**Kick-off: myoelectric hand, medium, right**

Prosthetic clinics need a powered hand for adults with below-elbow loss who work and keep house with it. We will build a five-digit myoelectric prosthetic hand, medium size, right side, with a quick-disconnect wrist. Volume is 600 a year.

**What it must do**
- Tripod grip 36.6 N and key grip 26.5 N. It must also point with the index finger and carry a bag in a hook grip.
- Carry 45 kg in the hook grip without drawing current.
- Close the fingers fully within 1.1 s.
- Survive everyday knocks on the fingers. An overload on one finger must not cost the wearer that finger's drive, and a clinic must be able to put it right without opening the hand.

**What it must fit**
- The standard quick-disconnect wrist with its four-pole coaxial plug, on a forearm end 50 mm across.
- The arm's 7.4 V battery, at no more than 4 A in all, and two electrode signals, open and close.
- A protective glove, which is worn over the hand and keeps out rain, sweat and kitchen splashes. It allows 205 mm from wrist face to middle fingertip and 95 mm across the palm.
- Mass 591 g with the hand's half of the coupling. Wearers feel every gram at the end of a stump.

**Cost and shop**
- Parts and labour under €3,000 a hand. Tooling no more than €150,000 in all, written off over five years.
- We are a small precision machine shop. Our mills have three axes, and in deep pockets the cutters leave a 1.5 mm corner radius. Anything moulded or cast is bought outside, on tools that we pay for. Two fitters assemble every hand.

Please come back with a layout, the force budget for each digit, and a plain statement of what falls short.

## Design

## What the grips ask of each digit

In a tripod grip the thumb presses with 36.6 N against index and middle, so each finger gives 18.3 N. The hook grip is a static case: 45 kg is 441 N, or 110 N a finger if shared evenly. It must hold without current, so the drives must not run back. Pointing and the key grip need fingers that move separately.

## Where five drives can go

| Choice | Taken | Alternative | Why the alternative loses |
|---|---|---|---|
| Drives | one per digit | one motor pulling all fingers by cords | it cannot leave the index straight while the others shut |
| Finger drives | fanned in the palm | inside the first segment | motor 32.5, bearing space 5.8 and guide 28.8 make 67 mm; the segment has 39 mm between its joints |
| Holding | sliding lead screw | ball screw with a brake | a ball screw runs back, so every digit needs a brake |
| Thumb swing | by hand, two detents | sixth motor | some 26 g more in a hand short of grams, and another load on a 4 A supply |
| Knuckle | greased bronze bush | ball bearings | those that fit a 10 mm hub carry a few hundred newtons; an overload brings an estimated 1.4 kN |

The drives are 16 mm across and the knuckles 21 to 22 mm apart. Each drive ends 73 mm below its knuckle, which leaves room for the wrist. The thumb's drive lies inside the thumb.

## One screw bends two joints

A nut on an M3 x 0.6 screw pulls a brass clevis, and the clevis pulls the first segment. Two cross links run from behind the knuckle to the palm side of the middle joint, so that joint follows. The end joint is fixed, which saves a pivot.

The thread's lead angle is 4.2° and its friction angle about 6.6°, so it locks itself.

In the tripod position, with the knuckle at 35°:

| | Finger | Thumb |
|---|---|---|
| Needed | 18.3 N x 0.106 m = 1.9 N m | 36.6 N x 0.123 m = 4.5 N m |
| Gearmotor at 1.8 A | 0.054 N m | 0.129 N m |
| Force at clevis or nut, after estimated friction | 187 N | 470 N |
| Available | 187 N x 12.6 mm = 2.4 N m | 470 N x 12.5 mm = 5.9 N m |
| At the tip | 22 N | 48 N |
| Rated continuously | 1.1 N m | 1.9 N m |

The levers of 0.106 and 0.123 m include the motion of the linked outer joint. Both grips exceed the rated torque, so the motors give them only while closing. The screws then hold.

The finger nut travels 20 mm at 2,070 rpm x 0.6 mm = 20.7 mm/s, so a finger closes in 0.97 s at the motor's free speed. The thumb's nut travels 6.5 mm at 7.7 mm/s, in 0.85 s.

A thrust ball bearing rated at 1,590 N static takes each screw's force in a grip and keeps it off the gears. Each nut is counterbored at one end. Its thread is therefore shorter than its guide, and the guide takes most of the clevis's tilt.

## Knocks and overloads

The drive pin sits at the near end of a slot in the first segment. A knock on its back folds the finger along this slot without moving the screw, and a torsion spring at the middle joint straightens it again.

The clevis is also the fuse. Its drilled waist leaves (4.2 - 2.8) x 1.6 = 2.2 mm² of brass, which parts at about 0.9 kN, below the bearing's rating. To renew it, the nut is run to a notch in one lip of the drive housing, at about 11° of flexion. The clinic frees a set screw, slides out both pins and fits a new clevis, with no cover off.

The thumb's fuse is the pin that holds its links to the bracket. With a hardened pin, 143 N on the open thumb's pad would bring the thrust bearing to its 1,590 N. So this pin is brass, with a 1.5 mm neck at each face of the bracket's horn: 2 x 1.77 mm² x about 235 N/mm² = 0.83 kN in shear. With the load on the pad, the links take 64 to 71% of the screw's force, so the bearing sees at most 0.83 / 0.64 = 1.3 kN. The motor puts no more than 470 N on the pin. To renew it, the clinic lifts the gaiter, clears out the pieces and fits a new pin and clip.

## A thumb that the wearer sets

The thumb's bracket swings 68° on a 4 mm shaft between opposed and lateral. A spring ball presses with about 50 N into 80° notches of a hardened disc: 50 N / tan 40° x 7.95 mm = 0.47 N m before friction. A magnet and a reed sensor report the lateral position. A rubber gaiter with four pleats covers the gap to the palm.

## What is cut, cast and moulded at 600 a year

| Pieces | Material | Process | What it asks of the shape |
|---|---|---|---|
| Chassis, outer posts, drive housings, thumb mount, bracket, frame and tip | aluminium 7075-T6 | milled | reliefs where a square part meets the 1.5 mm corner |
| Wrist plate | aluminium 7075-T6 | turned, then milled | round blank |
| First segments | stainless 316 | investment cast, pivots machined | stock on the bosses |
| Outer segment halves | PA6-GF30 | injection moulded | split down the middle, drafted |
| Back cover, palm shell, thumb shells | PC-ABS | injection moulded | 1.6 mm walls on the palm, 1.4 on the thumb |
| Pads, button, thumb strip | NBR | compression moulded | finger and thumb pads parted on the bonded face |
| Gaiter | CR | moulded on a mandrel | must peel off it |
| Cross links, thumb links | spring steel 301 | laser cut, eyes reamed | flat, 1.2 mm |
| Detent disc | stainless 420 | laser cut, hardened, bore ground | flat, 3 mm |
| Lead screws | 17-4PH, aged | turned, seats ground | relief groove at the thread's end |
| Nuts; bushes | phosphor bronze | milled; turned | |
| Clevises | brass C360 | milled | fork sawn in the same set-up |
| Axles; link pins; thumb pins | stainless 303, brass at the thumb's outer joint; 304; 420, brass for the one that shears | turned; 420 pins hardened and ground | |
| Return springs | spring steel 301 | coiled | |

The tooling limit decides several of these. Sixteen moulds and wax tools share €150,000, about €9,400 each. A die-casting tool for the chassis would take far more than its share, and its bores would still need milling, so the chassis is cut from plate. The first segments earn their wax tools with 2,400 castings a year. All four fingertips share one pad.

The gearmotors, thrust bearings, ball plunger, wrist coupling, dowels and screws are bought. The four finger motors are alike.

## Leads across moving joints

The board lies under the back cover. Each finger motor has an eight-wire lead that stays in the palm, tied to the chassis. Only the thumb's lead crosses joints: it runs in a loop between a tie on the thumb's frame and one on its mount. The controller tightens two digits at a time, 2 x 1.8 = 3.6 A.

## Why the outer posts come off

A knuckle axle is 19 mm long and goes in from the side. With a neighbouring post in place there are under 10 mm to do it in. So the middle and ring posts are one piece with the chassis and are fitted out first. Index and little finger then arrive on posts of their own, each let in with a tab, dowelled and screwed.

The wrist plate and thumb mount follow, then the palm shell, thumb, board and back cover. Three screws from the palm side close the covers, and the gaiter goes on last. The thumb comes off from outside once the gaiter is lifted, but its lead is unplugged under the back cover.

## Check against the brief

| Target | Verdict |
|---|---|
| Tripod 36.6 N | to be tested; estimate 2 x 22 N from the fingers and 48 N from the thumb before pin friction, with well-greased screws (friction 0.1) |
| Key grip 26.5 N | to be tested; estimate 43 N before pin friction |
| Pointing | met: each finger has its own drive |
| 45 kg hook, no current | to be tested; 110 N at 39 mm puts 370 N on a clevis, 41% of its fuse |
| Close in 1.1 s | to be tested; 0.97 s at free speed on 7.4 V, longer against the glove or on a low battery |
| Knocks | missed by estimate: a finger folds under a knock on its back, but about 60 N on the palm side of a straight fingertip parts the fuse, and a push on a door can bring that. The clevis needs a thicker waist, with pins and links to match, or some spring travel; then comes the knock test |
| Overload put right by a clinic | missed on the thumb by estimate, open on the fingers: on a shut finger the cross links' pins may bend before the fuse parts; a push on the thumb's back presses on its links, which may buckle from about 0.3 kN, before their pin parts at 0.83 kN. On the open thumb's tip that is a push of only 0.3 kN / 7.9 = 38 N, and to renew bent links the clinic would have to take off the thumb's shells. These links must become about three times as stiff, or be held at mid-length, and the cross links' pins must be sized to outlast the fuse |
| 205 mm long | met, about 183 mm |
| 95 mm across the palm | met, about 86 mm over the pad |
| 591 g | missed: estimate 415 palm + 154 fingers + 86 thumb = 655 g. 64 g must come off, first by casting the first segments in aluminium, at about a third of their weight; whether they then carry the hook load and outlast the fuse in an overload, above all in the 0.7 mm walls of the middle joint's bosses, and how the chassis loses the other 10 g, has to be worked out |
| Wrist and 50 mm forearm end | met: the wrist plate is 50 mm across and carries the bought standard coupling |
| Two electrode signals | met: open and close have two of the coupling's four poles |
| 7.4 V, 4 A | met while the controller tightens no more than two digits at once: 3.6 A + 0.06 A for the electronics = 3.66 A. Not shown for five motors that start or free their screws together, up to 5 x 1.8 = 9 A; the controller must stagger these too |
| Splashes | to be tested; the hand has no seals and relies on the glove |
| €3,000 a hand, €150,000 tooling | not costed; milling the metalwork, sharing the pad and using one finger motor serve them. Still to be added up: quotes for tools and bought parts, and the hours of mills and fitters |

Weak spots, all still open:
- If the whole 45 kg hangs on one finger more than about 24 mm from its knuckle, the fuse parts and the bag drops. The instructions must keep the load on one finger below 0.9 kN x 11.6 mm / 39 mm = 268 N, or 27 kg, less a margin, still to be worked out, for jolts and for a fuse that parts early.
- The thumb's shear pin carries 7.9 times the load on the open thumb's pad, so it parts at an estimated 105 N there, ahead of the thrust bearing's static rating at 143 N. A wearer who leans on the thumb can so be left with a loose one until a clinic renews the pin. We must find a stronger bearing, which allows a thicker neck, or ask the clinics whether 105 N will do.
- The return spring has little fatigue margin, an estimated factor of 1.1. It needs more turns in a wider slot, or a cycling test that proves its life.
- The gaiter's crotch stretches by an estimated 20 to 28% with the thumb fully open; if it tears in repeated opening, it needs more slack there.
- The knuckle bushes need grease, at an interval yet to be set.

I have yet to put the aluminium segments, the lighter chassis and the changes to the fingers' fuse, the cross links' pins and the thumb's links into the model below. All of these hold up its release, and the segments also the order for their wax tools.

design.py (build123d, millimetres) builds the pieces and their assembly, and ends with product, the parts list, where each made piece names the folder of its shop programs. Its other words: bodies: what moves as one, the first standing still; joins: how the copies of a body hold; joints: a tree, each at 0 in the pose drawn; stops: copies that meet at the end of a range; loops: pins that close a linkage; couples: gears, screws, belts and cables; followers: pushed along until they touch; springs: their two ends; order: each copy with the way it comes from, and how far; show: about six seconds of the product at work; stands: false if it is held, hung or bolted down; mounted: what a wall, door or bench holds; slings: cloth or cord fast to two bodies; bends: pressed aside as the other moves; part_of: the larger machine; carries: the load of its use; yearly: how many are made in a year; spec: the ratings, loads, sizes and flows of such a product; drives: what moves each axis; tools: tool points with their payload; harnesses: wires and cables with their ends, holds and runs, cut to length; tolerances: datums, sizes and fits that matter, by piece. Part 1 of 3:

FILE: design.py
"""Myoelectric prosthetic hand, medium, right, with a quick-disconnect wrist.

Hand frame: Z from the wrist face to the fingertips, X toward the little finger, Y toward the palm.
Fingers and thumb have frames of their own: X along the pivot, Z along the segment; their points are (y, z).
"""
import math
from bisect import bisect
from functools import cache
from itertools import accumulate

from build123d import *


# ---- Pose and travel
HAND = Location((0, 0, 24.9), (-18, 60, 62))
FLEXION, FLEXION_MAX, MIDDLE_JOINT = 35, 90, 50  # of the knuckles; the middle joints follow; in the last degrees the tips press into the palm
OPPOSED, SWING = 5, 68  # the thumb's plane from +Y, and on from there to the lateral position
LEAN, LEAN_OPEN, LEAN_SHUT = 21, 38, 8  # of the thumb from Z; when lateral it shuts on the index finger at 16.5

# ---- Fasteners
M2, M2_5, M3 = 2, 2.5, 3
CLEAR = {M2: 2.4, M2_5: 2.7, M3: 3.4}
SUNK = {M2_5: 5.6, M3: 6.72}  # heads of ISO 10642
PIN_D, PIN_SEAT, PIN_RUN = 2.01, 2, 2.03  # dowel pins 2 p6; their H7 seats and the size of pivot pins; the reamed holes that turn on those
DOWEL_L, DOWEL_SLIP, DOWEL_DEPTH = 6, 2.03, 3.3  # locating pins: pressed into one piece, a push fit in the other
AXLE_D, AXLE_PLAY, AXLE_HEAD, AXLE_GRIP, HEAD_SEAT = 4, 0.02, (5.2, 0.9), 14.4, 5.6
AXLE_RUN, PRESS = 4.02, 0.03  # holes that turn on an axle; oversize of what is pressed in
# An axle's shank bears in both cheeks, for 1.25 or more in the far one; its thread only keeps it in
AXLE_NUT_L, AXLE_END, AXLE_KEY, AXLE_KEY_DEPTH, AXLE_RELIEF = 2, 0.9, 2, 2.2, (1.9, 1)
RIVET_D, RIVET_RUN, RIVET_MOULDED, RIVET_HEAD = 2.5, 2.55, 2.65, (2.9, 2.3, 0.3)  # the cross links' pins: shoulder, its holes, and the head's foot, crown and height
THUMB_PIN_HEAD, THUMB_PIN_END, CLIP, CLIP_PLAY = (3.2, 0.6), 0.7, (1.5, 4, 0.4), 0.05  # DIN 6799 1.5: groove, outside, thick
LEAD_IN, DRILL_POINT, CHIP_ROOM = 0.3, math.tan(math.radians(20)), 2  # a blind hole is drilled two pitches past the tap's tip

# ---- Fingers: knuckle, fan, roll, first segment, middle joint to the styled end joint
LONG, SHORT = (39, 24), (35, 13)
FINGERS = {"index": ((-31.5, -5, 96), -3.5, -4, LONG), "middle": ((-10.5, -9.5, 98.5), 0, 0, LONG),
           "ring": ((11.5, -9.5, 97.5), 3.5, 0, LONG), "little": ((33, -5, 91), 8, 6, SHORT)}
INNER, OUTER = ("middle", "ring"), ("index", "little")  # posts of one piece with the chassis; posts that are screwed on
AXLE_SIDE = {"index": -1, "middle": -1, "ring": 1, "little": 1}  # axles and pins go in from the nearer edge of the hand
POST_PIN, OUTER_PIN, DRIVE_PIN = (-6, 6.5), (6, 5), (9, 11)  # on the post, the outer segment and the first segment
FOLD_END, FOLD_SLOT = (6.8, 20), 2.6  # far end and width of the drive pin's slot
POST_W, HUB_R, POST_HEAD_R, POST_EDGE, BLOCK_EDGE = 7.4, 5, 3.3, 2.5, 1.2
POST_BACK = ((-11.3, -19), (-13.4, -6), (-12.2, 2))
BLOCK_TOP, TAB_T, TAB_END, TAB_GROOVE = -5.6, 2.5, -35, POST_W + 0.1  # the outer posts' tabs lie under their drives
TAB_OPEN, CORNER = -19.5, 1.5  # up to here their grooves are open to the edge; radius that the mill leaves
POST_DOWEL = (0, -10.3, BLOCK_TOP)  # with the tab, this pin takes the twist of a side load
SLEEVE_D, SLEEVE_BORE, SLEEVE_L, SLEEVE_COLLAR, KNUCKLE_GAP, KNUCKLE_GRIP = 5.5, 4.03, 10.2, 6, 10.3, 17.2
KEY_FLAT, FLANK_HOLES, FLANK_HOLE_D = AXLE_GRIP / 2 + AXLE_HEAD[1], ((1.5, 8), (0.5, 21)), 1.6  # a key is gripped on the flat round the middle joint
LINK_T, LINK_SPAN, EYE_R, WAIST_R = 1.2, 10, 2.3, 1.6
CHANNEL_W, CHANNEL_FLOOR, CHANNEL_R, BOSS_D, BOSS_GAP = 11.2, -5.6, 3, 5.35, 7.5
ROOT_WINDOW, FORK_WINDOW, BOSS_STOCK = 18.5, 6, 0.5
SPRING_SLOT, BUSH_D, BUSH_COLLAR, OUTER_EYE_R, TIP_L, SHELL_SCREW = 4.7, 5.2, (8, 4.6), 3.2, 21, (-2.2, 11.5)
OUTER_SHOULDER = ((-9, -3), (-9, 0.6), (-5.6, 1.6), (-4.2, 4.1), (-1.8, 5.5), (0.8, 5.9), (3.6, 7.9), (10, 9.2), (10, -3))  # behind the first segment's fork
PAD_SEAT = ((12, -0.5), (5.4, 3.5), (8.6, 15), (7.6, TIP_L + 2), (18, TIP_L + 2))
# The return spring straightens the middle joint, and through the cross links the knuckle, so the near end of the slot follows the drive pin. From straight to shut
# it lifts the finger's weight in any attitude; it is soft and wound far, so that a grip less than doubles its stress. A fold winds it no further than a grip does
SPRING_WIRE, SPRING_R, SPRING_TURNS, SPRING_PITCH, SPRING_PRELOAD = 0.6, 5, 6, 0.61, 130  # the preload is that of the straight joint
SPRING_LEGS, SPRING_NOTCH = (12, 10), (1, 10.8)  # on the first segment's floor, and in a notch of the outer segment; that notch's width and end

# ---- Finger drive, in the finger's frame
SCREW_Y, NUT_PIN_Y, BED, BED_REAR_W = 5.5, 9.7, -4, 13.6
HOUSING_TOP, HOUSING_STEP, SEAT_Z, HOUSING_W, HOUSING_REAR_W, HOUSING_LIP = BLOCK_TOP, -33, -34.4, 9.6, 16, 9.2
HOUSING_SCREWS, HOUSING_THREAD, HOUSING_ARCH = (-22.5, -30.5), 4.2, (-19.5, 10.5, 4.8)  # the arch saves weight: from z, long, deep
GUIDE_D, GUIDE_PLAY, GUIDE_SLOT, SLOT_W, LUG_W = 6.5, 0.06, 4.6, 2.5, 2.4  # the lips of a finger's guide keep the clevis pin in
# A clevis is renewed from outside: the nut is run to this notch in one lip, above the palm's edge, and its pin is slid out with tweezers. In use the pin can walk only
# while the nut travels, between the lips; at rest the return spring's pull holds it
PIN_NOTCH_Z, PIN_NOTCH_W = -10.4, 2.1
NUT_ENDS, NUT_KEY, NUT_LUG_W, LUG_REACH, EYE_ROOM = (-5.5, 2.5), (4.3, -3.7), 1.9, 2.1, 2.5  # along the screw from the pin; the key's width and lower end
NUT_BORE_D, NUT_BORE_L = 3.2, 3.5  # a counterbore keeps a nut's thread shorter than its guide, which so takes the clevis's tilt off the screw
# F6-12M, 1590 N static: 1.8 times a finger's fuse, and 143 N on the open thumb's pad, three times its grip
THRUST_BEARING, THRUST_WASHER, THRUST_RECESS = (6, 12, 4.5), 1.3, (12.1, 0.6)
LEAD, COLLAR, END_FLOAT, SCREW_RELIEF = 0.6, (9, 1.2), 0.1, (2.25, 1)  # the thread ends in a groove, so the nut can't wedge on it
JOURNAL_D, JOURNAL_L, TAIL_D, TAIL_L, TAIL_FLAT = 6.005, 3.5, 2.98, 3.5, 1  # the journal is an m5 bearing seat; the tail fits the gearhead's 3 mm D-bore
NOSE_PITCH, NOSE_L, PILOT_L, PILOT_LEAD = 0.5, 3.5, 1.3, 0.15
FINGER_MOTOR_SIZE, THUMB_MOTOR_SIZE = (16, 6, 25, 1.5), (13, 10.5, 31, 1.5)  # across; lengths of gearhead, motor and encoder
FINGER_MOTOR_L, THUMB_MOTOR_L = sum(FINGER_MOTOR_SIZE[1:]), sum(THUMB_MOTOR_SIZE[1:])
MOTOR_BACK = THRUST_BEARING[2] + COLLAR[1] + END_FLOAT  # from the guide's shoulder to the gearhead's face
FINGER_NOSE, THUMB_NOSE = (14, 14.3, MOTOR_BACK), (13, 13.4, MOTOR_BACK + NOSE_L)  # the gearhead's thread and pilot; from the guide's shoulder to their bore's mouth
FINGER_SCREW, THUMB_SCREW = (-THRUST_BEARING[2], 0, 28.4), (-END_FLOAT, SCREW_RELIEF[1] - END_FLOAT, 18)  # from the guide's shoulder: the collar's upper face, the thread's start and end
CLEVIS_W, FINGER_CLEVIS, THUMB_CLEVIS, CLEVIS_FORK = 4.2, 19.5, 12, 4.4
CLEVIS_PIN_L, DRIVE_PIN_D, DRIVE_PIN_L, CLEVIS_BOSS, FINGER_FORK = 4.5, 2.5, 16, 3.3, 3.4
FUSE_WAIST, FUSE_HOLE = 1.6, 2.8  # 2.2 mm2 of brass break at 0.9 kN, 6 kg on a straight fingertip, before screw, nut or bearings give way

# ---- Thumb: Y is toward its back
SWING_AXIS, THUMB_PIVOT, THUMB_L, ANCHOR = (-16, 15.5), (19.5, 17.5), 81, (9.7, 26)
THUMB_LINK, THUMB_NUT_PINS, TIP_PIN, THUMB_SEAT_Z = 65.5, (-8, 7.3), (6.4, -4), 59.7
THUMB_NUT_L, THUMB_LUG_L, LUG_RELIEF = 10.5, 6, 3.7
FRAME_W, FRAME_GAP, LEG_R, FRAME_HEAD_W, FRAME_HEAD_R = 16.8, 13.8, 4.2, 11, 7.4
PIVOT_W, PIVOT_TAPER = 22, (4.5, 8.5)  # the legs thicken at the pivot: the axle's shank bears for 1.9 in the far one, with 25 MPa in a full grip
FRAME_SHOULDER, FRAME_NECK, NECK_R = 59, 62.6, 5.4  # the nut's lugs stop on the neck, 0.4 past the open position
THUMB_SCREWS = ((17.3, FRAME_W / 2, 9.9), (71, FRAME_HEAD_W / 2, 6.7))  # of the shells: z, the frame's flank, the seat of the head
THUMB_GRIP, THUMB_HEAD, THUMB_LINK_SPAN, THUMB_WAIST_R = 18.4, (6.4, 0.9), 5, 1.2  # the clevis is as wide as the pair of links
CLIP_AT = -THUMB_LINK_SPAN - CLIP_PLAY - CLIP[2]  # from under a thumb pin's head to the far face of its clip
THUMB_ROWS = [(13.8, -13.2, 9.6, 11), (40, -12.8, 9.6, 11.1), (61, -12.4, 9.1, 11), (68, -12.4, 8.2, 9.7), (75, -12.3, 7.9, 9.2)]
THUMB_WALL, THUMB_FULL = 1.4, 2.3  # to cover the links
SHELL_STEP = ((14, 57), (3.8, 64))  # the shells' back steps down beside the brass clevis
THUMB_STRIP = (44, 74, 14, 0.8)  # rubber on the palm side: from z, to z, wide, thick
TIP_ROWS = [(-7, -7.8, 8, 9.5), (2, -7.8, 7.8, 9.7), (10, -7.6, 7.2, 10), (19, -6.8, 6.6, 9.7), (30.3, -5.8, 6.2, 8.6)]
TIP_EAR_R, TIP_FORK, TIP_PAD = 5.4, LEG_R + 1, ((-12, 8), (-4, 8), (-1.6, 22), (4.6, 33), (-12, 33))
THUMB_PIN_WAY = THUMB_PIN_HEAD[0] + 0.3  # a scallop in each ear lets the clevis's pin pass
PANEL_X, PANEL = 9, ((-2, 8.5), (2.4, 10.5), (3.6, 17.5), (-0.8, 15.5))
# Swing mount and detent
LUGS, LUG_R, SHAFT_D, SHAFT_SEAT, SHAFT_RUN, HEEL_R = ((9, 12.5), (23.1, 27)), 4.5, 4, 3.98, 4.03, 8.8
ARM_W, ARM_END_W, ARM_FLARE = 10.9, FRAME_GAP - 0.1, (12, 15)
COLUMN = (-9.2, 0, 7.5, 21)
MOUNT_SCREWS, MOUNT_THREAD, MOUNT_SUNK, MOUNT_CORNER, MOUNT_PLAY = ((-4.6, 10.5), (-4.6, 17.6)), 7.5, 1, 2, 0.1  # its foot is let into the wrist plate
# The ball presses with 50 N into 80 degree notches of a hardened disc: 0.47 N m without friction, about 0.75 with it
PLUNGER_D, PLUNGER_PITCH, PLUNGER_L, PLUNGER_Z, BALL_D, BALL_OUT, DETENT = 8, 1.25, 16, 17.8, 5, 1.5, 1.25
DISC_R, DISC_T, DISC_FLAT, NOTCH = 6.7, 3, 4, 80
DISC_SLOT = DISC_T + 0.2  # room for the sheet as rolled, and for the glue
ADJUSTER, ADJUSTER_L, EAR_T = (25.5, 15.5), 8, 4  # with the gaiter lifted, a key reaches it over the palm
TIE_TAB, TIE_AT, TIE_HOLE = 3.8, (22.4, 24.4), 2.2  # the thumb's lead is tied through this tab
MAGNET, MAGNET_AT, MAGNET_HOLE = (2, 3), (-2.3, -5.8), (2.05, 3)  # in the heel: 6.5 from the reed when lateral, 11 when opposed
REED, REED_AT = (3, 2.5, 11), (-7.4, 6.25, 15.5)

# ---- Palm: z, x0, x1, y0, y1, (fullness of palm, of back, hollow of the palm)
PALM_ROWS = [(2, -25, 25, -25, 24, (2, 2, 0)), (9, -25.8, 25.6, -25, 23.9, (2.05, 2.05, 0)), (14, -29, 28.7, -25, 23.2, (2.3, 2.25, 0)),
             (19, -33.5, 32.8, -25.2, 22, (2.6, 2.5, 0)), (25, -37.5, 35.2, -25.5, 20.5, (3, 2.8, 0)), (39, -40, 37.8, -25.6, 16.5, (3.6, 3, 1)),
             (54, -41, 39.7, -25, 14.5, (4.2, 3, 3)), (68, -41.3, 41, -24, 13.8, (4.5, 3, 4)), (82, -41.5, 42.5, -22.5, 13.4, (4.5, 3, 4.5)),
             (96, -41.2, 42.9, -20.8, 13, (4.5, 3, 4.5))]
COVER_WALL, SKIN, RIB, SEAM, DRAFT = 1.6, 0.9, 0.6, 0.1, 1
LIP = (0.7, 0.9, 76)  # of the back cover, in a rebate of the palm shell: thick, high, up to z
COVER_EDGE = ((-46, 81.6), (-10, 83), (46, 77.2))
RIBS = [(30, 34 + 5.2 * k) for k in range(6)] + [(-38, 60 + 5.2 * k) for k in range(4)]
LOW_RIBS, LOW_RIB = [(-2, 60 + 5.2 * k) for k in range(4)], 0.3
THUMB_OPENING, OPENING_Y = ((-20, 8.5), (-7, 8.5), (1.2, 14), (1.2, 30), (-8, 44), (-46, 44), (-46, 26)), 9.5
BUTTON_AT, BUTTON_TILT, BUTTON, BUTTON_DISC = (0, -24.05, 60), 4, (9.5, 14), 6.5
# Gaiter: for each hoop its point at the crotch, its point toward the wrist, and half its width near each
GAITER_HOOPS = [((-18, -3, 57), (-9, -3, 6), 25, 18), ((-19, 8, 58), (-11, 11, 4.8), 28, 23), ((-18, 19.5, 54.5), (-13.5, 31, 5.6), 21.5, 20.5),
                ((-18, 28, 52), (-17.5, 47, 18), 16, 16), ((-18, 32.4, 55), (-19.2, 54.5, 36), 13, 13.4)]
GAITER_TOP, GAITER_WALL, GAITER_FULL, CUFF_GRIP = 42, 0.9, 2.7, 0.45  # the cuff is stretched over the thumb by 5%
GAITER_RIM = (0.6, 1.5)  # a bead runs round its foot: proud, high
CUFF_BEAD = (1.8, 0.5)  # its bead lies in a groove of the shells: wide, deep
GAITER_STEPS, PLEAT_START, PLEAT_STEPS = 45, 17, 6  # hoops in all, before the first pleat, and in each pleat
PLEATS, PLEAT_DEPTH = 4, (0.6, 5.2)  # on the palm side, they open as the thumb swings aside: as deep as this share of their pitch, and at most this
# Studs button the gaiter to the palm shell: each one's place inside the shell, its way out and its length
PALM_STUDS = [(at, (0, 1, 0), 4.5) for at in ((4.8, 17.9, 26), (3.4, 12, 44), (-12, 10.3, 53.6), (-31, 11, 51.4))]
EDGE_STUDS = [(at, Vector(out).normalized(), 3.1) for at, out in (((-37.3, 6, 38), (-9, 3.5, -1)), ((-24.7, 5.8, 12.2), (-8, 3, -5)))]
STUD_D, BARB_D = 2.5, 4

# ---- Chassis and wrist, under the covers
WRIST_D, WRIST_T, WIRE_HOLE, COUPLING_BOSS = 50, 4.5, 8, 7
PLATE_Y, RAIL_Y, FOOT_TOP, FOOT_W = (-16, -13.5), (-14, -8.5), 13, 36
PLATE_SIDE = ((16, WRIST_T), (18, FOOT_TOP), (22.5, 24), (24, 40), (24, 84))
RAIL_SIDE = ((13, FOOT_TOP), (18, FOOT_TOP), (22.5, 24), (24, 40), (33.6, 54), (34.2, 84), (17.5, 84), (17.5, 24))
WINDOW = ((13, FOOT_TOP), (17.5, 24), (17.5, 56), (5.4, 56), (5.4, 82.5))  # its narrow end leaves no metal under the aerial
FOOT_SCREWS = ((-14.5, -4), (-7, -11.5), (7, -11.5), (14.5, -4))
FOOT_DOWELS, FOOT_THREAD = ((-14.5, -11.5), (14.5, -11.5)), 7.5
PALM_SCREWS, INSERT, INSERT_HOLE = ((-20.3, 75), (20.3, 74), (10.75, 9.5)), (3, 3), (2.9, 4.4)  # they run through palm shell and chassis into the back cover's inserts
SCREW_SEAT = {name: -6.5 if name in INNER else -8.5 for name in FINGERS}  # where the drives' screws end, behind the knuckle
COUPLING_L, COUPLING_FLANGE = 21, 4
COUPLING_SCREWS = [(12 * math.cos(math.radians(a)), 12 * math.sin(math.radians(a))) for a in (30, 150, 270)]
BOARD_Y, BOARD_T, BOARD_SIDE = -16.6, 1, ((21.5, 38), (21.5, 70), (16.8, 70), (16.8, 80))
BOARD_SCREWS, BOARD_RESTS = ((-13.6, 72), (18, 61)), ((-20, 40), (20, 40))
SWITCH_H, SWITCH_GAP, VOLTS = 2.5, 0.5, 7.4
SOCKETS = {"supply": (0, 43.2, 0), "index": (-18.2, 51, 270), "middle": (-14.9, 41.3, 0), "ring": (14.9, 41.3, 0), "little": (18.2, 51, 90), "thumb": (-1.5, 41.3, 0)}  # x, z, turn

SIDE, BACK = Plane.YZ, Plane.XZ  # BACK.offset(-y) lies at y, and extrudes toward the back of the hand
LENGTHWISE = Plane((0, 0, 0), x_dir=(0, 0, 1), z_dir=(0, 1, 0))  # lofts that part into back and palm
SIDEWISE = Plane((0, 0, 0), x_dir=(0, 0, 1), z_dir=(-1, 0, 0))  # lofts that part into two sides
UP = (Align.CENTER, Align.CENTER, Align.MIN)
DOWN = (Align.CENTER, Align.CENTER, Align.MAX)


# ---------------------------------------------------------------- linkages
def turned(p, angle):
    """The point (y, z) turned so that +Z leans toward +Y."""
    c, s = math.cos(math.radians(angle)), math.sin(math.radians(angle))
    return p[0] * c + p[1] * s, p[1] * c - p[0] * s


def bearing_of(p):
    return math.degrees(math.atan2(*p))


def crank_angle(pin, far, link, side):
    """How far a pin has turned about the origin when a link joins it to the point far."""
    r, d = math.hypot(*pin), math.hypot(*far)
    return (bearing_of(far) + side * math.degrees(math.acos((r * r + d * d - link * link) / (2 * r * d))) - bearing_of(pin) + 180) % 360 - 180


def minus(a, b):
    return a[0] - b[0], a[1] - b[1]


def cross_link_length(first):
    y, z = turned(OUTER_PIN, MIDDLE_JOINT)
    return round(math.dist(POST_PIN, turned((y, first + z), FLEXION)), 2)


def finger_linkage(first, flexion):
    """The middle joint's angle, the cross link's and the clevis's lean, and the nut's height."""
    middle = crank_angle(OUTER_PIN, minus(turned(POST_PIN, -flexion), (0, first)), cross_link_length(first), -1)
    y, z = turned(OUTER_PIN, middle)
    pin = turned(DRIVE_PIN, flexion)
    nut = pin[1] - math.sqrt(FINGER_CLEVIS ** 2 - (pin[0] - NUT_PIN_Y) ** 2)
    return middle, bearing_of(minus(turned((y, first + z), flexion), POST_PIN)), bearing_of(minus(pin, (NUT_PIN_Y, nut))), nut


def thumb_linkage(lean):
    """The tip's angle, the link's and the clevis's lean, and the nut's height."""
    anchor = turned(minus(ANCHOR, THUMB_PIVOT), -lean)
    nut = anchor[1] + math.sqrt(THUMB_LINK ** 2 - (THUMB_NUT_PINS[0] - anchor[0]) ** 2)
    lug = (THUMB_NUT_PINS[1], nut - THUMB_L)
    tip = crank_angle(TIP_PIN, lug, THUMB_CLEVIS, -1)
    return tip, bearing_of(minus((THUMB_NUT_PINS[0], nut), anchor)), bearing_of(minus(turned(TIP_PIN, tip), lug)), nut


def hinged(p, angle=0):
    return Pos(0, *p) * Rot(-angle, 0, 0)


def knuckle(name):
    at, fan, roll, _ = FINGERS[name]
    return Pos(at) * Rot(0, fan, roll)


def finger_frames(name, flexion=FLEXION):
    first, root = FINGERS[name][3][0], HAND * knuckle(name)
    middle, link, clevis, nut = finger_linkage(first, flexion)
    return {"root": root, "first": root * hinged((0, 0), flexion), "outer": root * hinged(turned((0, first), flexion), flexion + middle),
            "links": root * hinged(POST_PIN, link), "clevis": root * hinged((NUT_PIN_Y, nut), clevis),
            "nut": root * hinged((SCREW_Y, nut)), "screw": root * hinged((SCREW_Y, SEAT_Z))}


def thumb_frames(swing=0, lean=LEAN):
    bracket = HAND * Pos(*SWING_AXIS) * Rot(0, 0, OPPOSED + swing)
    root = bracket * hinged(THUMB_PIVOT, lean)
    tip, link, clevis, nut = thumb_linkage(lean)
    return {"bracket": bracket, "first": root, "outer": root * hinged((0, THUMB_L), tip), "links": bracket * hinged(ANCHOR, lean + link),
            "clevis": root * hinged((THUMB_NUT_PINS[1], nut), clevis), "nut": root * hinged((0, nut)), "screw": root * hinged((0, THUMB_SEAT_Z))}


def point(frame, x=0, y=0, z=0):
    return list((frame * Pos(x, y, z)).position)


def way(frame, x=0, y=0, z=0):
    return list((frame * Pos(x, y, z)).position - frame.position)


# ---------------------------------------------------------------- outlines and lofts
def hull(*circles):
    """The face inside a belt round circles (centre, radius) that are listed anticlockwise."""
    pairs = list(zip(circles, circles[1:] + circles[:1]))
    normals = [math.atan2(b[1] - a[1], b[0] - a[0]) - math.acos((ra - rb) / math.dist(a, b)) for (a, ra), (b, rb) in pairs]
    on = lambda circle, t: (circle[0][0] + circle[1] * math.cos(t), circle[0][1] + circle[1] * math.sin(t))
    edges = []
    for k, (a, b) in enumerate(pairs):
        start, span = normals[k - 1], (normals[k] - normals[k - 1]) % math.tau
        edges += [Edge.make_three_point_arc(on(a, start), on(a, start + span / 2), on(a, normals[k])), Edge.make_line(on(a, normals[k]), on(b, normals[k]))]
    return Face(Wire(edges))


def outline(points):
    """The face of a polygon, whichever way round its corners are listed."""
    points = list(points)
    area = sum(a[0] * b[1] - a[1] * b[0] for a, b in zip(points, points[1:] + points[:1]))
    return Face(Wire.make_polygon(points if area > 0 else points[::-1]))


def both_sides(points):
    return outline([*points, *((-x, z) for x, z in reversed(points))])


def inset(points, by):
    """The corners of a polygon whose sides have moved inward."""
    points = [Vector(p) for p in points]
    inward = math.copysign(90, sum(a.cross(b).Z for a, b in zip(points, points[1:] + points[:1])))
    normals = [(b - a).normalized().rotate(Axis.Z, inward) for a, b in zip(points, points[1:] + points[:1])]
    return [tuple(p + (normals[k - 1] + normals[k]) * (by / (1 + normals[k - 1].dot(normals[k]))))[:2] for k, p in enumerate(points)]


def drafted(points, plane, depth, draft=DRAFT):
    """A prism on a polygon that narrows by the draft."""
    far = inset(points, abs(depth) * math.tan(math.radians(draft)))
    return Solid.make_loft([plane * Wire.make_polygon(points), plane.offset(depth) * Wire.make_polygon(far)], ruled=True)


def section(row, slope, side, count=16):
    """The outline across X: two halves of a full ellipse that lean in from mid by slope, the draft; the upper one may be hollowed."""
    x, y0, y1, z0, z1, above, below, hollow, mid = row
    y, half, edges = (y0 + y1) / 2, (y1 - y0) / 2, []
    for high, power, dip in ((z1 - mid, above, hollow), (z0 - mid, below, 0)):
        lean, fine = min(slope * abs(high), 0.6 * half), []
        for k in range(401):
            c, rise = math.cos(k * math.pi / 400), math.sin(k * math.pi / 400) ** (2 / power) if 0 < k < 400 else 0
            u = math.copysign(abs(c) ** (2 / power), c)
            fine.append(Vector(x, y + (half - lean * rise) * u, mid + high * rise - dip * max(1 - (u / 0.8) ** 2, 0) ** 2))
        run = [0, *accumulate((b - a).length for a, b in zip(fine, fine[1:]))]
        spots = [(bisect(run, s := run[-1] * k / count) - 1, s) for k in range(1, count)]
        points = [fine[0], *(fine[i] + (fine[i + 1] - fine[i]) * ((s - run[i]) / (run[i + 1] - run[i])) for i, s in spots), fine[-1]]
        ways = [Vector(0, -lean, sign * high).normalized() * (run[-1] / count) for sign in (1, -1)]
        edges.append(Edge.make_spline(points, ways, parameters=list(range(count + 1)), scale=False))
    return Wire([edges[side < 0], Edge.make_line((x, y0, mid), (x, y1, mid))] if side else edges)


def even(rows, count=20):
    """Rows at even steps, on curves that pass through the given ones and never overshoot them."""
    steps = [math.hypot(b[0] - a[0], max(abs(v - u) for u, v in zip(a[1:5], b[1:5]))) for a, b in zip(rows, rows[1:])]
    rates = [[(v - u) / h for u, v in zip(a, b)] for a, b, h in zip(rows, rows[1:], steps)]
    slopes = [rates[0], *([2 * p * q / (p + q) if p * q > 0 else 0 for p, q in zip(a, b)] for a, b in zip(rates, rates[1:])), rates[-1]]
    out = []
    for i in range(count):
        s, k = i * sum(steps) / (count - 1), 0
        while k < len(steps) - 1 and s > steps[k]:
            s, k = s - steps[k], k + 1
        t, h = s / steps[k], steps[k]
        out.append([(1 + 2 * t) * (1 - t) ** 2 * a + t * (1 - t) ** 2 * h * p + t * t * (3 - 2 * t) * b + t * t * (t - 1) * h * q
                    for a, b, p, q in zip(rows[k], rows[k + 1], slopes[k], slopes[k + 1])])
    return out


def neighbours(rows):
    return [(rows[max(k - 1, 0)], rows[min(k + 1, len(rows) - 1)]) for k in range(len(rows))]


def body(rows, at, wall=0, dome=0, side=0):
    """A smooth solid through rows, less a wall. side gives one half; a room then reaches 1 past the parting. dome closes the far end."""
    rows = [[r[0], *(r[i] + wall * math.hypot(1, (b[i] - a[i]) / (b[0] - a[0])) * (1 if i % 2 else -1) for i in range(1, 5)), *r[5], -side * bool(wall)]
            for r, (a, b) in zip(rows, neighbours(rows))]
    if dome:
        x, y0, y1, z0, z1, *rest = rows.pop()
        y, half = (y0 + y1) / 2, (y1 - y0) / 2
        rows += [[x - dome * (1 - math.sqrt(1 - f * f)), y - half * f, y + half * f, z0 * f, z1 * f, *rest] for f in (1, 0.99, 0.97, 0.93, 0.87, 0.8, 0.7, 0.6, 0.5, 0.4, 0.3, 0.2, 0.12)]
    rows = even(rows, 28 if dome else 20)
    steep = [min(math.hypot(1, max(abs(b[1] - a[1]), abs(b[2] - a[2])) / (b[0] - a[0])), 4) for a, b in neighbours(rows)]
    return Solid.make_loft([at * section(r, math.tan(math.radians(1.5)) * s, side) for r, s in zip(rows, steep)])


def digit(rows, full, wall=0, dome=0, side=0):
    """A finger's or the thumb's body through rows (z, y0, y1, half width); side is the sign of X."""
    return body([(z, y0, y1, -w, w, (full, full, 0)) for z, y0, y1, w in rows], SIDEWISE, wall, dome, -side)


@cache
def palm_body(wall=0, side=0):
    return body(PALM_ROWS, LENGTHWISE, wall, side=side)


def under_edge(side, drop, foot=WRIST_T + SEAM, lean=0.6, depth=30):
    """The room between the wrist plate and the covers' upper edge, lowered by drop, drafted toward one side in Y."""
    wires = []
    for y in (-2, depth):
        inset = y * math.tan(math.radians(lean))
        top = [(x, side * y, z - drop - inset) for x, z in COVER_EDGE]
        corners = [top[2], *((top[k][0], side * y, foot + inset) for k in (2, 0)), top[0]]
        wires.append(Wire([Edge.make_three_point_arc(*top), *(Edge.make_line(a, b) for a, b in zip(corners, corners[1:]))]))
    return Solid.make_loft(wires, ruled=True)


def pillar(at, direction, d, length, draft=0):
    """A round pin, boss or hole from at along direction; with draft it narrows on the way."""
    plane = Plane(at, z_dir=direction)
    return Solid.make_cone(d / 2, d / 2 - length * math.tan(math.radians(draft)), length, plane) if draft else Solid.make_cylinder(d / 2, length, plane)


def cross_hole(p, d, length=30):
    return pillar((-length / 2, *p), (1, 0, 0), d, length)


def turned_part(profile):
    """The solid of a profile (radius, z) turned about Z."""
    with BuildPart() as part:
        with BuildSketch(BACK):
            add(outline(profile))
        revolve(axis=Axis.Z)
    return part.part


def eased_hole(p, d, width):
    """A cross hole with a lead-in at both mouths."""
    r, mouth = d / 2, width / 2
    return SIDE * Pos(p) * turned_part([(0, mouth), (r + LEAD_IN, mouth), (r, mouth - LEAD_IN), (r, LEAD_IN - mouth), (r + LEAD_IN, -mouth), (0, -mouth)])


def lead_in(at, direction, d):
    """The countersink at the mouth of a hole that runs along direction."""
    return pillar(at, direction, d + 2 * LEAD_IN, LEAD_IN, 45)


def dowel_hole(at, direction, d):
    """A reamed blind hole with its lead-in and the drill's point."""
    r = d / 2
    return Plane(at, z_dir=direction) * turned_part([(0, 0), (r + LEAD_IN, 0), (r, LEAD_IN), (r, DOWEL_DEPTH), (0, DOWEL_DEPTH + 0.55)])


def sunk_hole(d, length, above=0.01):
    """A countersunk clearance hole whose screw ends on z = 0 and points to -Z."""
    r, head = CLEAR[d] / 2, SUNK[d] / 2
    return turned_part([(0, above), (head + above, above), (r, r - head), (r, -length), (0, -length)])


# ---------------------------------------------------------------- chassis and wrist
@cache
def post_body():
    """A knuckle post with the rib in which it runs out on the back of the knuckle block."""
    with BuildPart() as post:
        with BuildSketch(SIDE):
            low, crown, shoulder = POST_BACK
            add(hull(((low[0] + 3, low[1] - 3), 3), ((0, low[1] - 3), 3), ((0, 0), 3), (POST_PIN, POST_HEAD_R), ((shoulder[0] + 6.5, shoulder[1] - 1), 6.5), ((crown[0] + 8, crown[1]), 8)))
        extrude(amount=POST_W / 2, both=True)
        fillet(post.faces().filter_by(Axis.X).edges(), POST_EDGE)
        with BuildSketch(SIDE):
            add(hull(((0, -12), HUB_R), ((0, 0), HUB_R)))
            add(hull(((0, 0), 3), (POST_PIN, EYE_R)))
        extrude(amount=POST_W / 2, both=True)
        add([cross_hole((0, 0), SLEEVE_D), cross_hole(POST_PIN, RIVET_RUN)], mode=Mode.SUBTRACT)
    return post.part


def make_knuckle_post():
    with BuildPart() as post:
        add(post_body())
        split(bisect_by=Plane.XY.offset(BLOCK_TOP))
        with BuildSketch(BACK.offset(-BED)) as tab:
            add(both_sides([(POST_W / 2, BLOCK_TOP), (POST_W / 2, TAB_END)]))
            chamfer(tab.vertices().group_by(Axis.Y)[0], 1)
        extrude(amount=TAB_T)
        add([eased_hole((0, 0), SLEEVE_D, POST_W), dowel_hole(POST_DOWEL, (0, 0, 1), PIN_SEAT), *(pillar((0, 0, z), (0, -1, 0), CLEAR[M2_5], 10) for z in HOUSING_SCREWS)], mode=Mode.SUBTRACT)
    return post.part


def block_outline():
    """The knuckle block seen from the back: a level for each finger."""
    spans = {"index": (-14.5, 9.4), "middle": (-7.5, 10), "ring": (-10, 8), "little": (-9.6, 13.5)}
    tops = [point(Pos(FINGERS[name][0]) * Rot(0, FINGERS[name][1], 0), x, 0, BLOCK_TOP)[::2] for name in FINGERS for x in spans[name]]
    with BuildSketch() as block:
        with BuildLine():
            Polyline(COVER_EDGE[0], *map(tuple, tops), COVER_EDGE[2])
            ThreePointArc(*COVER_EDGE)
        make_face()
        fillet([v for v in block.vertices() if 15 < abs(v.X) < 30], 2)
    return block.sketch


def bed_side(name):
    """One side of a drive's bed; an inner one widens at its mouth, so that the cutter passes the post."""
    front, rear = HOUSING_W / 2 + 0.1, BED_REAR_W / 2
    mouth = [(POST_W / 2 + 4, HOUSING_TOP), (front, HOUSING_TOP - 4)] if name in INNER else [(front, 4)]
    return [*mouth, (front, HOUSING_STEP + 4), (rear, HOUSING_STEP + 1), (rear, SEAT_Z - MOTOR_BACK - 3)]


def drive_bed(name):
    """What is milled out of the chassis for one drive, in its finger's frame."""
    with BuildPart() as bed:
        with BuildSketch(BACK.offset(-BED)) as shape:
            add(both_sides(bed_side(name)))
            fillet(shape.vertices().group_by(Axis.Y)[0], 2.5)
        extrude(amount=-16)
        if name in OUTER:
            with BuildSketch(BACK.offset(-BED)):
                add(hull(((0, TAB_END), TAB_GROOVE / 2), ((0, 0), TAB_GROOVE / 2)))
                with Locations((math.copysign(3, FINGERS[name][1]), (TAB_END + TAB_OPEN) / 2)):
                    RectangleRounded(TAB_GROOVE + 6, TAB_GROOVE + TAB_OPEN - TAB_END, TAB_GROOVE / 2)
            extrude(amount=TAB_T)
            with BuildSketch(BACK.offset(-BED)):  # clears the cutter's radius under the post
                with Locations((0, BLOCK_TOP)):
                    SlotOverall(HOUSING_W, 2 * CORNER)
            extrude(amount=TAB_T + CORNER)
    return bed.part


def make_chassis():
    with BuildPart() as chassis:
        with BuildSketch(BACK.offset(SEAM)):  # knuckle block
            add(block_outline())
        extrude(amount=30)
        add(palm_body(side=-1), mode=Mode.INTERSECT)
        fillet([e for e in chassis.edges().filter_by(GeomType.BSPLINE) if (e @ 0.5).Z > COVER_EDGE[1][1] and (e @ 0.5).Y < -1], BLOCK_EDGE)
        with Locations((0.5, FINGERS["middle"][0][1] + HUB_R + 5, 90)):
            Box(42, 10, 30, mode=Mode.SUBTRACT)
        for name in FINGERS:  # posts, or the roots of those that are screwed on
            top = 20 if name in INNER else BLOCK_TOP
            root = post_body() & Solid.make_box(10, 30, 60, Plane((-5, -24 if name in INNER else -36, top - 60)))
            add((knuckle(name) * root) - under_edge(-1, 0, lean=0))
        with BuildSketch(BACK.offset(-PLATE_Y[1])) as plate:
            add(both_sides(PLATE_SIDE))
            add(both_sides(WINDOW), mode=Mode.SUBTRACT)
            fillet([v for v in plate.vertices() if any(abs(v.Y - z) < 0.1 for _, z in WINDOW[2:])], 3)
        extrude(amount=PLATE_Y[1] - PLATE_Y[0])
        with BuildSketch(BACK.offset(-RAIL_Y[1])) as rails:
            add([outline((s * x, z) for x, z in RAIL_SIDE) for s in (-1, 1)])
            x, z = RAIL_SIDE[-3]
            add([block_outline() & outline((s * u, v) for u, v in ((x - 2, 0), (x + 2.4, 0), (x + 2.4, z), (x - 2, z))) for s in (-1, 1)])
            fillet([v for v in rails.vertices() if abs(abs(v.X) - x) < 0.2], 1.6)
        extrude(amount=RAIL_Y[1] - RAIL_Y[0])
        with BuildSketch(BACK.offset(SEAM)):  # foot, and the pillars between the covers
            add(both_sides([(FOOT_W / 2, WRIST_T), (FOOT_W / 2, FOOT_TOP)]))
            with Locations(*PALM_SCREWS[:2]):
                Circle(2.5)
        extrude(amount=-RAIL_Y[0] - SEAM)
        with BuildSketch(BACK.offset(-PLATE_Y[0])):
            with Locations(*BOARD_SCREWS, *BOARD_RESTS):
                Circle(2)
        extrude(amount=PLATE_Y[0] - BOARD_Y)
        add([knuckle(name) * drive_bed(name) for name in FINGERS], mode=Mode.SUBTRACT)
        holes = [knuckle(name) * Pos(0, SCREW_SEAT[name], z) * Rot(90, 0, 0) * sunk_hole(M2_5, 6, 1 if name in OUTER else 0.01) for name in FINGERS for z in HOUSING_SCREWS]
        holes += [pillar((0, 0, 0), (0, 0, 1), WIRE_HOLE, FOOT_TOP), *(Pos(*p, WRIST_T) * Rot(180, 0, 0) * blind_thread(M3, 0.5, FOOT_THREAD) for p in FOOT_SCREWS)]
        holes += [pillar((x, 0, z), (0, -1, 0), M2, 20) for x, z in BOARD_SCREWS]
        holes += [pillar((x, 0, z), (0, -1, 0), CLEAR[M2], 20) for x, z in PALM_SCREWS]
        holes += [*(dowel_hole((*p, WRIST_T), (0, 0, 1), DOWEL_SLIP) for p in FOOT_DOWELS), *(knuckle(name) * dowel_hole(POST_DOWEL, (0, 0, -1), DOWEL_SLIP) for name in OUTER)]
        holes += [knuckle(name) * lead_in((AXLE_SIDE[name] * POST_W / 2, 0, 0), (-AXLE_SIDE[name], 0, 0), SLEEVE_D) for name in INNER]
        add(holes, mode=Mode.SUBTRACT)
    return chassis.part


def blind_thread(d, pitch, depth):
    """A tapped hole from z = 0 down."""
    core, floor = (d - pitch) / 2, depth + CHIP_ROOM * pitch
    return turned_part([(0, 0), (d / 2, 0), (d / 2, -depth), (core, -depth), (core, -floor), (0, -floor - core * DRILL_POINT)])


def mount_foot(play=0):
    x0, x1, y0, y1 = COLUMN
    with BuildSketch() as foot:
        with Locations(((x0 + x1) / 2, (y0 + y1) / 2)):
            RectangleRounded(x1 - x0 + 2 * play, y1 - y0 + 2 * play, MOUNT_CORNER)
    return foot.face()


def make_wrist_plate():
    with BuildPart() as plate:
        Cylinder(WRIST_D / 2, WRIST_T, align=UP)
        Hole(COUPLING_BOSS / 2)
        chamfer(plate.edges().filter_by(GeomType.CIRCLE), LEAD_IN)
        with BuildSketch(Plane.XY.offset(WRIST_T)):
            add(mount_foot(MOUNT_PLAY))
        extrude(amount=-MOUNT_SUNK, mode=Mode.SUBTRACT)
        with Locations(*COUPLING_SCREWS):  # the pattern of the quick-disconnect coupling
            Hole(M3 / 2)
        with Locations(*FOOT_DOWELS):
            Hole(PIN_SEAT / 2)
        add([lead_in((*p, WRIST_T), (0, 0, -1), PIN_SEAT) for p in FOOT_DOWELS], mode=Mode.SUBTRACT)
        add([Pos(p) * Rot(180, 0, 0) * sunk_hole(M3, WRIST_T) for p in FOOT_SCREWS + MOUNT_SCREWS], mode=Mode.SUBTRACT)
    return plate.part


def make_wrist_coupling():
    """The hand's half of the standard prosthetic quick-disconnect wrist: scalloped collar, toothed ring, ball ring, coaxial socket."""
    boss = (COUPLING_BOSS - AXLE_PLAY) / 2
    with BuildPart() as coupling:
        add(turned_part([(0, 2), (boss, 2), (boss, 0), (19.5, 0), (19.5, -3), (18.5, -5), (20, -6), (20, -8), (19, -8), (19, -11.5), (17.5, -11.5), (17.5, -COUPLING_L + 1),
                         (16.5, -COUPLING_L), (15.2, -COUPLING_L), (15.2, -COUPLING_FLANGE), (8.5, -COUPLING_FLANGE), (8.5, -COUPLING_L + 1), (5, -COUPLING_L + 1), (5, -5), (0, -5)]))
        with PolarLocations(19.8, 36):
            Cylinder(1.1, 1, align=DOWN, mode=Mode.SUBTRACT)
        with Locations((0, 0, -10)), PolarLocations(19, 24):
            Box(1.6, 1.8, 3.4, mode=Mode.SUBTRACT)
        with Locations((0, 0, -16)), PolarLocations(16.9, 18):
            Sphere(1.5, rotation=(0, 0, 180))
        with Locations(*COUPLING_SCREWS):
            Hole(CLEAR[M3] / 2)
    return coupling.part


def board_outline():
    with BuildSketch() as shape:
        add(both_sides(BOARD_SIDE))
        fillet(shape.vertices(), 1)
        with Locations(*BOARD_SCREWS):
            Circle(1.1, mode=Mode.SUBTRACT)
    return shape.sketch


def make_main_board():
    with BuildPart() as board:
        extrude(board_outline(), BOARD_T)
    return board.part


def socket_nets(name):
    """The nets on a socket's pins; the supply and the motors take two pins a pole. The thumb's plug is two pins wider, and fits no other socket."""
    n = name.upper()
    if name == "supply":
        return ["VBAT", "VBAT", "OPEN", "CLOSE", "GND", "GND"]
    return [f"{n}_M1", f"{n}_M1", f"{n}_M2", f"{n}_M2", "+3V3", "GND", f"{n}_A", f"{n}_B"] + ["LATERAL", "GND"] * (name == "thumb")


# ---------------------------------------------------------------- covers
BUTTON_FRAME = Pos(BUTTON_AT) * Rot(90 - BUTTON_TILT, 0, 0)


def button_seat():
    with BuildPart() as seat:
        with BuildSketch(Plane(BUTTON_FRAME)):
            Ellipse(BUTTON[0] + 0.15, BUTTON[1] + 0.15)
        extrude(amount=3, dir=(0, -1, 0))
        add(pillar(Vector(BUTTON_AT) + (0, -1, 0), (0, 1, 0), 10, 4, DRAFT))
    return seat.part


def cover_bosses():
    return [pillar((x, PLATE_Y[0], z), (0, -1, 0), 5.6, 12, -DRAFT) for x, z in PALM_SCREWS]


def lip_room(play=0):
    """All that lies inside the outer face of the back cover's lip."""
    thick, high, top = LIP
    return palm_body(COVER_WALL - thick - play, 1) & Solid.make_box(120, 0.5 + high + play, top + 3 * play, Plane((-60, -0.5, 0)))


def make_back_cover():
    with BuildPart() as cover:
        add([palm_body(side=-1), lip_room()])
        add(under_edge(-1, SEAM), mode=Mode.INTERSECT)
        add(palm_body(COVER_WALL, -1).cut(*cover_bosses()), mode=Mode.SUBTRACT)
        add([button_seat(), *(pillar((x, PLATE_Y[0], z), (0, -1, 0), *INSERT_HOLE) for x, z in PALM_SCREWS)], mode=Mode.SUBTRACT)
    return cover.part


def make_button():
    with BuildPart() as button:
        with BuildSketch():
            Ellipse(*BUTTON)
        extrude(amount=1.2)
        with BuildSketch(Plane.XY.offset(1.2)):  # a groove and eight sunk fields round the disc
            Ellipse(BUTTON[0] - 0.9, BUTTON[1] - 0.9)
            Circle(BUTTON_DISC + 1.1, mode=Mode.SUBTRACT)
            for angle in (0, 45, 90, 135):
                Rectangle(2 * BUTTON[1], 1, rotation=angle, mode=Mode.SUBTRACT)
            Circle(BUTTON_DISC + 0.5)
            Circle(BUTTON_DISC, mode=Mode.SUBTRACT)
        extrude(amount=-0.3, mode=Mode.SUBTRACT)
        stem = BOARD_Y - BOARD_T - SWITCH_H - SWITCH_GAP - BUTTON_AT[1]  # reaches the switch on the board
        along = Vector(0, math.sin(math.radians(BUTTON_TILT)), -math.cos(math.radians(BUTTON_TILT)))
        add(pillar(along * -0.5, along, 4.2, stem + 0.5, 6))
    return button.part


def thumb_opening():
    return drafted(THUMB_OPENING, BACK.offset(-OPENING_Y), -25, -3)


def drive_notches():
    """Room in the palm's upper wall for each drive and its clevis."""
    with BuildPart() as notch:
        with BuildSketch(Plane.XY.offset(-21)):
            add(both_sides([(7, -8), (5.4, 9), (3.4, 15.1)]))
        extrude(amount=20)
    return [knuckle(name) * notch.part for name in FINGERS]


def cheek_notch():
    """The palm's edge steps down for the cheeks of the shut little finger."""
    return knuckle("little") * drafted([(-12, 0), (-8.5, -12.6), (16, -12.6), (16, 0)], BACK.offset(8), -35, -DRAFT)


def palm_bosses():
    return [pillar((x, -SEAM, z), (0, 1, 0), 6.6, 26, -0.6) for x, z in PALM_SCREWS]


def palm_screw_wells():
    return [pillar((x, COVER_WALL, z), (0, 1, 0), 4.3, 30, -0.6) + pillar((x, -SEAM, z), (0, 1, 0), CLEAR[M2], 3) for x, z in PALM_SCREWS]


def stud_holes(studs):
    return [pillar(Vector(at) - Vector(out) * 1.5, out, STUD_D + 0.1, 7) for at, out, _ in studs]


def make_palm_shell(studs=PALM_STUDS + EDGE_STUDS):
    with BuildPart() as shell:
        add(palm_body(side=1))
        add(under_edge(1, SEAM), mode=Mode.INTERSECT)
        add([pillar((x, -SEAM, z), (0, 1, 0), 5, 1) for x, z in PALM_SCREWS])
        add((palm_body(COVER_WALL, 1) & under_edge(1, SEAM + COVER_WALL, 0)).cut(*palm_bosses(), Pos(-1.2, 0, 0.1 - COVER_WALL) * cheek_notch()), mode=Mode.SUBTRACT)
        add(lip_room(SEAM).cut(*(pillar((x, -1, z), (0, 1, 0), 8, 3) for x, z in PALM_SCREWS)), mode=Mode.SUBTRACT)
        add([thumb_opening(), cheek_notch(), *drive_notches(), *palm_screw_wells(), *stud_holes(studs)], mode=Mode.SUBTRACT)
    return shell.part


def pad_zone():
    return under_edge(1, SEAM) & Solid.make_box(120, 40, 120, Plane((-60, 0.3, 0)))


def pad_ribs(spots, length, high):
    with BuildPart() as ribs:
        with BuildSketch(BACK.offset(-3)):
            with Locations(*spots):
                SlotOverall(length, 2.2)
        extrude(amount=-25)
        add(palm_body(-SKIN - high), mode=Mode.INTERSECT)
    return ribs.part


def make_palm_pad():
    with BuildPart() as pad:
        add(palm_body(-SKIN))
        add(pad_zone(), mode=Mode.INTERSECT)
        add([pad_ribs(RIBS, 26, RIB), pad_ribs(LOW_RIBS, 30, LOW_RIB)])
        add(palm_body(), mode=Mode.SUBTRACT)
        add([thumb_opening(), cheek_notch(), *stud_holes(PALM_STUDS + EDGE_STUDS)], mode=Mode.SUBTRACT)
        add(palm_screw_wells(), mode=Mode.SUBTRACT)  # the screws come out without lifting the pad
    return pad.part


def inward(grid):
    """The normals of a grid of hoops; those of the first and the last hoop lie in its plane."""
    normals = []
    for k, (hoop, (before, after)) in enumerate(zip(grid, neighbours(grid))):
        count = len(hoop)
        flat = (hoop[count // 4] - hoop[0]).cross(hoop[count // 2] - hoop[0])
        normals.append([(flat if k in (0, len(grid) - 1) else after[j] - before[j]).cross(hoop[(j + 1) % count] - hoop[j - 1]).normalized() for j in range(count)])
    return normals

@cache
def gaiter_grid(count=24):
    """Points in the middle of the gaiter's wall, in hoops that fan from the palm to the thumb."""
    (_, y0, y1, w), proud, last = THUMB_ROWS[1], GAITER_WALL - CUFF_GRIP, len(GAITER_HOOPS)
    cuff = [point(HAND.inverse() * thumb_frames()["first"], 0, y, GAITER_TOP - CUFF_BEAD[0] / 2) for y in (y0 - proud, y1 + proud)]
    hoops = even([(k, *b, *a, wa, wb) for k, (a, b, wa, wb) in enumerate([*GAITER_HOOPS, (*cuff, w + proud, w + proud)])], GAITER_STEPS)
    round_spots = [(math.sin(math.tau * j / count), math.cos(math.tau * j / count)) for j in range(count)]
    grid = []
    for k, *ends, wa, wb in hoops:
        full = GAITER_FULL + (THUMB_FULL - GAITER_FULL) * (k / last) ** 3
        spots = [(s / r, (1 - c / r) / 2) for s, c in round_spots for r in [(abs(s) ** full + abs(c) ** full) ** (1 / full)]]
        a, b, across = Vector(ends[3:]), Vector(ends[:3]), Vector(1, 0, 0).rotate(Axis.Z, OPPOSED * k / last)
        grid.append([a + (b - a) * v + across * u * (wa + (wb - wa) * v) for u, v in spots])
    end = PLEAT_START + PLEATS * PLEAT_STEPS
    depths = [min(PLEAT_DEPTH[0] * (b - a).length / PLEATS, PLEAT_DEPTH[1]) * math.sin(math.pi / 2 * max(s, 0)) ** 2 for a, b, (s, _) in zip(grid[PLEAT_START], grid[end], round_spots)]
    waves = [math.sin(math.pi * (k - PLEAT_START) / PLEAT_STEPS) ** 2 * (PLEAT_START < k < end) for k in range(GAITER_STEPS)]
    normals = inward(grid)
    return [[p + n * (GAITER_WALL / 2) - fold * (wave * depth) for p, n, fold, depth in zip(hoop, ns, normals[(PLEAT_START + end) // 2], depths)] for hoop, ns, wave in zip(grid, normals, waves)]


@cache
def gaiter_body(wall=0):
    """The gaiter's outside, or the room a wall further in: four quarters, lofted through lines that run from the palm to the cuff."""
    grid = [[p + n * (wall - GAITER_WALL / 2) for p, n in zip(hoop, normals)] for hoop, normals in zip(gaiter_grid(), inward(gaiter_grid()))]
    lines = [Wire([Edge.make_spline(list(points), parameters=list(range(GAITER_STEPS)))]) for points in zip(*grid)] * 2
    quarter = len(grid[0]) // 4
    skin = Shell([Shell.make_loft(lines[k * quarter:(k + 1) * quarter + 1]).face() for k in range(4)])
    ends = [Plane(hoop[0], z_dir=(hoop[quarter] - hoop[0]).cross(hoop[2 * quarter] - hoop[0])) for hoop in (grid[0], grid[-1])]
    caps = [Face(Wire([e for e in skin.edges() if abs(end.to_local_coords(e @ 0.5).Z) < 0.01])) for end in ends]
    return Solid(Shell([*skin.faces(), *caps]))


def make_gaiter():
    studs, thumb = PALM_STUDS + EDGE_STUDS, HAND.inverse() * thumb_frames()["first"]
    with BuildPart() as gaiter:
        add([gaiter_body(), gaiter_body(-GAITER_RIM[0]) & palm_body(-SKIN - GAITER_RIM[1])])
        add(palm_body(-SKIN), mode=Mode.SUBTRACT)
        add(gaiter_body(GAITER_WALL).cut(*(pillar(at, out, 5.4, 6) for at, out, _ in studs)), mode=Mode.SUBTRACT)
        for at, out, length in studs:
            add(Plane(at, z_dir=out) * turned_part([(0, length), (STUD_D / 2, length), (STUD_D / 2, 0), (BARB_D / 2, 0), (BARB_D / 2, -0.6), (1, -2), (0, -2)]))
        add(thumb * cuff_bead())
    return gaiter.part


# ---------------------------------------------------------------- drives
def drive_bore(length, nose, pilot, mouth):
    """The nut's guide; below z = 0 the thrust bearing's recess, and the thread and the pilot bore for the gearhead's nose."""
    guide, (recess, floor), core, tapped = GUIDE_D / 2, THRUST_RECESS, (nose - NOSE_PITCH) / 2, NOSE_L + 0.2 - mouth
    return turned_part([(0, length), (guide + LEAD_IN, length), (guide, length - LEAD_IN), (guide, 0), (recess / 2, 0), (recess / 2, -floor), (core, -floor), (core, tapped), (nose / 2, tapped),
                        (nose / 2, PILOT_L - mouth), (pilot / 2, PILOT_L - mouth), (pilot / 2, PILOT_LEAD - mouth), (pilot / 2 + PILOT_LEAD, -mouth), (0, -mouth)])


def make_drive_housing():
    with BuildPart() as housing:
        for width, high, radius, top, bottom in ((HOUSING_W, HOUSING_LIP, 2, HOUSING_TOP, HOUSING_STEP), (HOUSING_REAR_W, SCREW_Y + HOUSING_REAR_W / 2, 7.8, HOUSING_STEP, SEAT_Z - MOTOR_BACK)):
            with BuildSketch(Plane.XY.offset(bottom)) as shape:
                add(both_sides([(POST_W / 2, BED), (width / 2, SCREW_Y - 2), (width / 2, high)]))
                fillet(shape.vertices().group_by(Axis.Y)[-1], radius)
            extrude(amount=top - bottom)
        add(Pos(0, SCREW_Y, SEAT_Z) * drive_bore(HOUSING_TOP - SEAT_Z, *FINGER_NOSE), mode=Mode.SUBTRACT)
        with BuildSketch(BACK.offset(-SCREW_Y)):  # the slot for the nut's key and the clevis
            RectangleRounded(GUIDE_SLOT, -2 * HOUSING_STEP, 1)
        extrude(amount=-10, mode=Mode.SUBTRACT)
        with Locations((0, NUT_PIN_Y, PIN_NOTCH_Z)):
            Box(HOUSING_W, PIN_NOTCH_W, PIN_NOTCH_W, align=(Align.MIN, Align.CENTER, Align.CENTER), mode=Mode.SUBTRACT)
        with Locations((0, BED, HOUSING_ARCH[0])):
            Box(20, 2 * HOUSING_ARCH[2], HOUSING_ARCH[1], align=UP, mode=Mode.SUBTRACT)
        with Locations((0, BED, HOUSING_TOP)):  # clears the cutter's radius under the post's hub
            Box(20, 2 * CORNER, 2 * CORNER, mode=Mode.SUBTRACT)
        add([Pos(0, BED, z) * Rot(90, 0, 0) * blind_thread(M2_5, 0.45, HOUSING_THREAD) for z in HOUSING_SCREWS], mode=Mode.SUBTRACT)
    return housing.part


def screw_profile(collar, start, length):
    """From the tip to the collar's rim, and from there to the tail. The journal lies above a finger's collar and below the thumb's."""
    r, journal, tail, shoulder, under, end = M3 / 2, JOURNAL_D / 2, TAIL_D / 2, start - SCREW_RELIEF[1], collar - COLLAR[1], -MOTOR_BACK - TAIL_L
    pulled = shoulder > collar + LEAD_IN
    above = [(journal - LEAD_IN, shoulder), (journal, shoulder - LEAD_IN), (journal, collar)] if pulled else []
    below = [(tail, under)] if pulled else [(journal, under), (journal, under - JOURNAL_L + LEAD_IN), (journal - LEAD_IN, under - JOURNAL_L), (tail, under - JOURNAL_L)]
    return ([(r - LEAD_IN, length), (r, length - LEAD_IN), (r, shoulder), *above, (COLLAR[0] / 2, collar)],
            [(COLLAR[0] / 2, under), *below, (tail, end + LEAD_IN), (tail - LEAD_IN, end)])


def relief(top, neck, width):
    """The groove in which a thread ends."""
    return turned_part([(neck / 2, top), (neck, top), (neck, top - width), (neck / 2, top - width)])


def lead_screw(sizes):
    (_, start, length), (upper, lower) = sizes, screw_profile(*sizes)
    with BuildPart() as screw:
        add(turned_part([(0, length), *upper, *lower, (0, lower[-1][1])]))
        add(relief(start, *SCREW_RELIEF), mode=Mode.SUBTRACT)
        with Locations((0, TAIL_FLAT + 1, -MOTOR_BACK)):
            Box(4, 2, TAIL_L, align=DOWN, mode=Mode.SUBTRACT)
    return screw.part


def make_finger_screw():
    """A grip pulls it: the bearing lies between its collar and the housing's shoulder."""
    return lead_screw(FINGER_SCREW)


def make_thumb_screw():
    """A grip pushes it: the bearing lies between its collar and the gearhead's case."""
    return lead_screw(THUMB_SCREW)


def nut_blank(ends, width, lugs, pins):
    """A round nut with eased ends, and a rib of that width out to each pin, between the heights lugs."""
    r = (GUIDE_D - GUIDE_PLAY) / 2
    with BuildPart() as nut:
        with Locations((0, 0, ends[0])):
            Cylinder(r, ends[1] - ends[0], align=UP)
        chamfer(nut.edges().filter_by(GeomType.CIRCLE), LEAD_IN)
        with BuildSketch(Plane.XY.offset(lugs[0])):
            add([both_sides([(width / 2, 0), (width / 2, y + math.copysign(LUG_REACH, y))]) for y in pins])
        extrude(amount=lugs[1] - lugs[0])
        add([pillar((0, 0, -10), (0, 0, 1), M3, 20), pillar((0, 0, ends[0]), (0, 0, 1), NUT_BORE_D, NUT_BORE_L), *(cross_hole((y, 0), PIN_RUN) for y in pins)], mode=Mode.SUBTRACT)
    return nut.part


def make_finger_nut():
    pin = NUT_PIN_Y - SCREW_Y
    with BuildPart() as nut:
        add(nut_blank(NUT_ENDS, NUT_KEY[0], (NUT_KEY[1], NUT_ENDS[1]), [pin]))
        for side in (-1, 1):  # room for the clevis's eyes
            with BuildSketch(SIDE.offset(side * NUT_LUG_W / 2)):
                with Locations((pin + 3, 3)):
                    RectangleRounded(6 + 2 * EYE_ROOM, 6 + 2 * EYE_ROOM, EYE_ROOM)
            extrude(amount=3 * side, mode=Mode.SUBTRACT)
    return nut.part
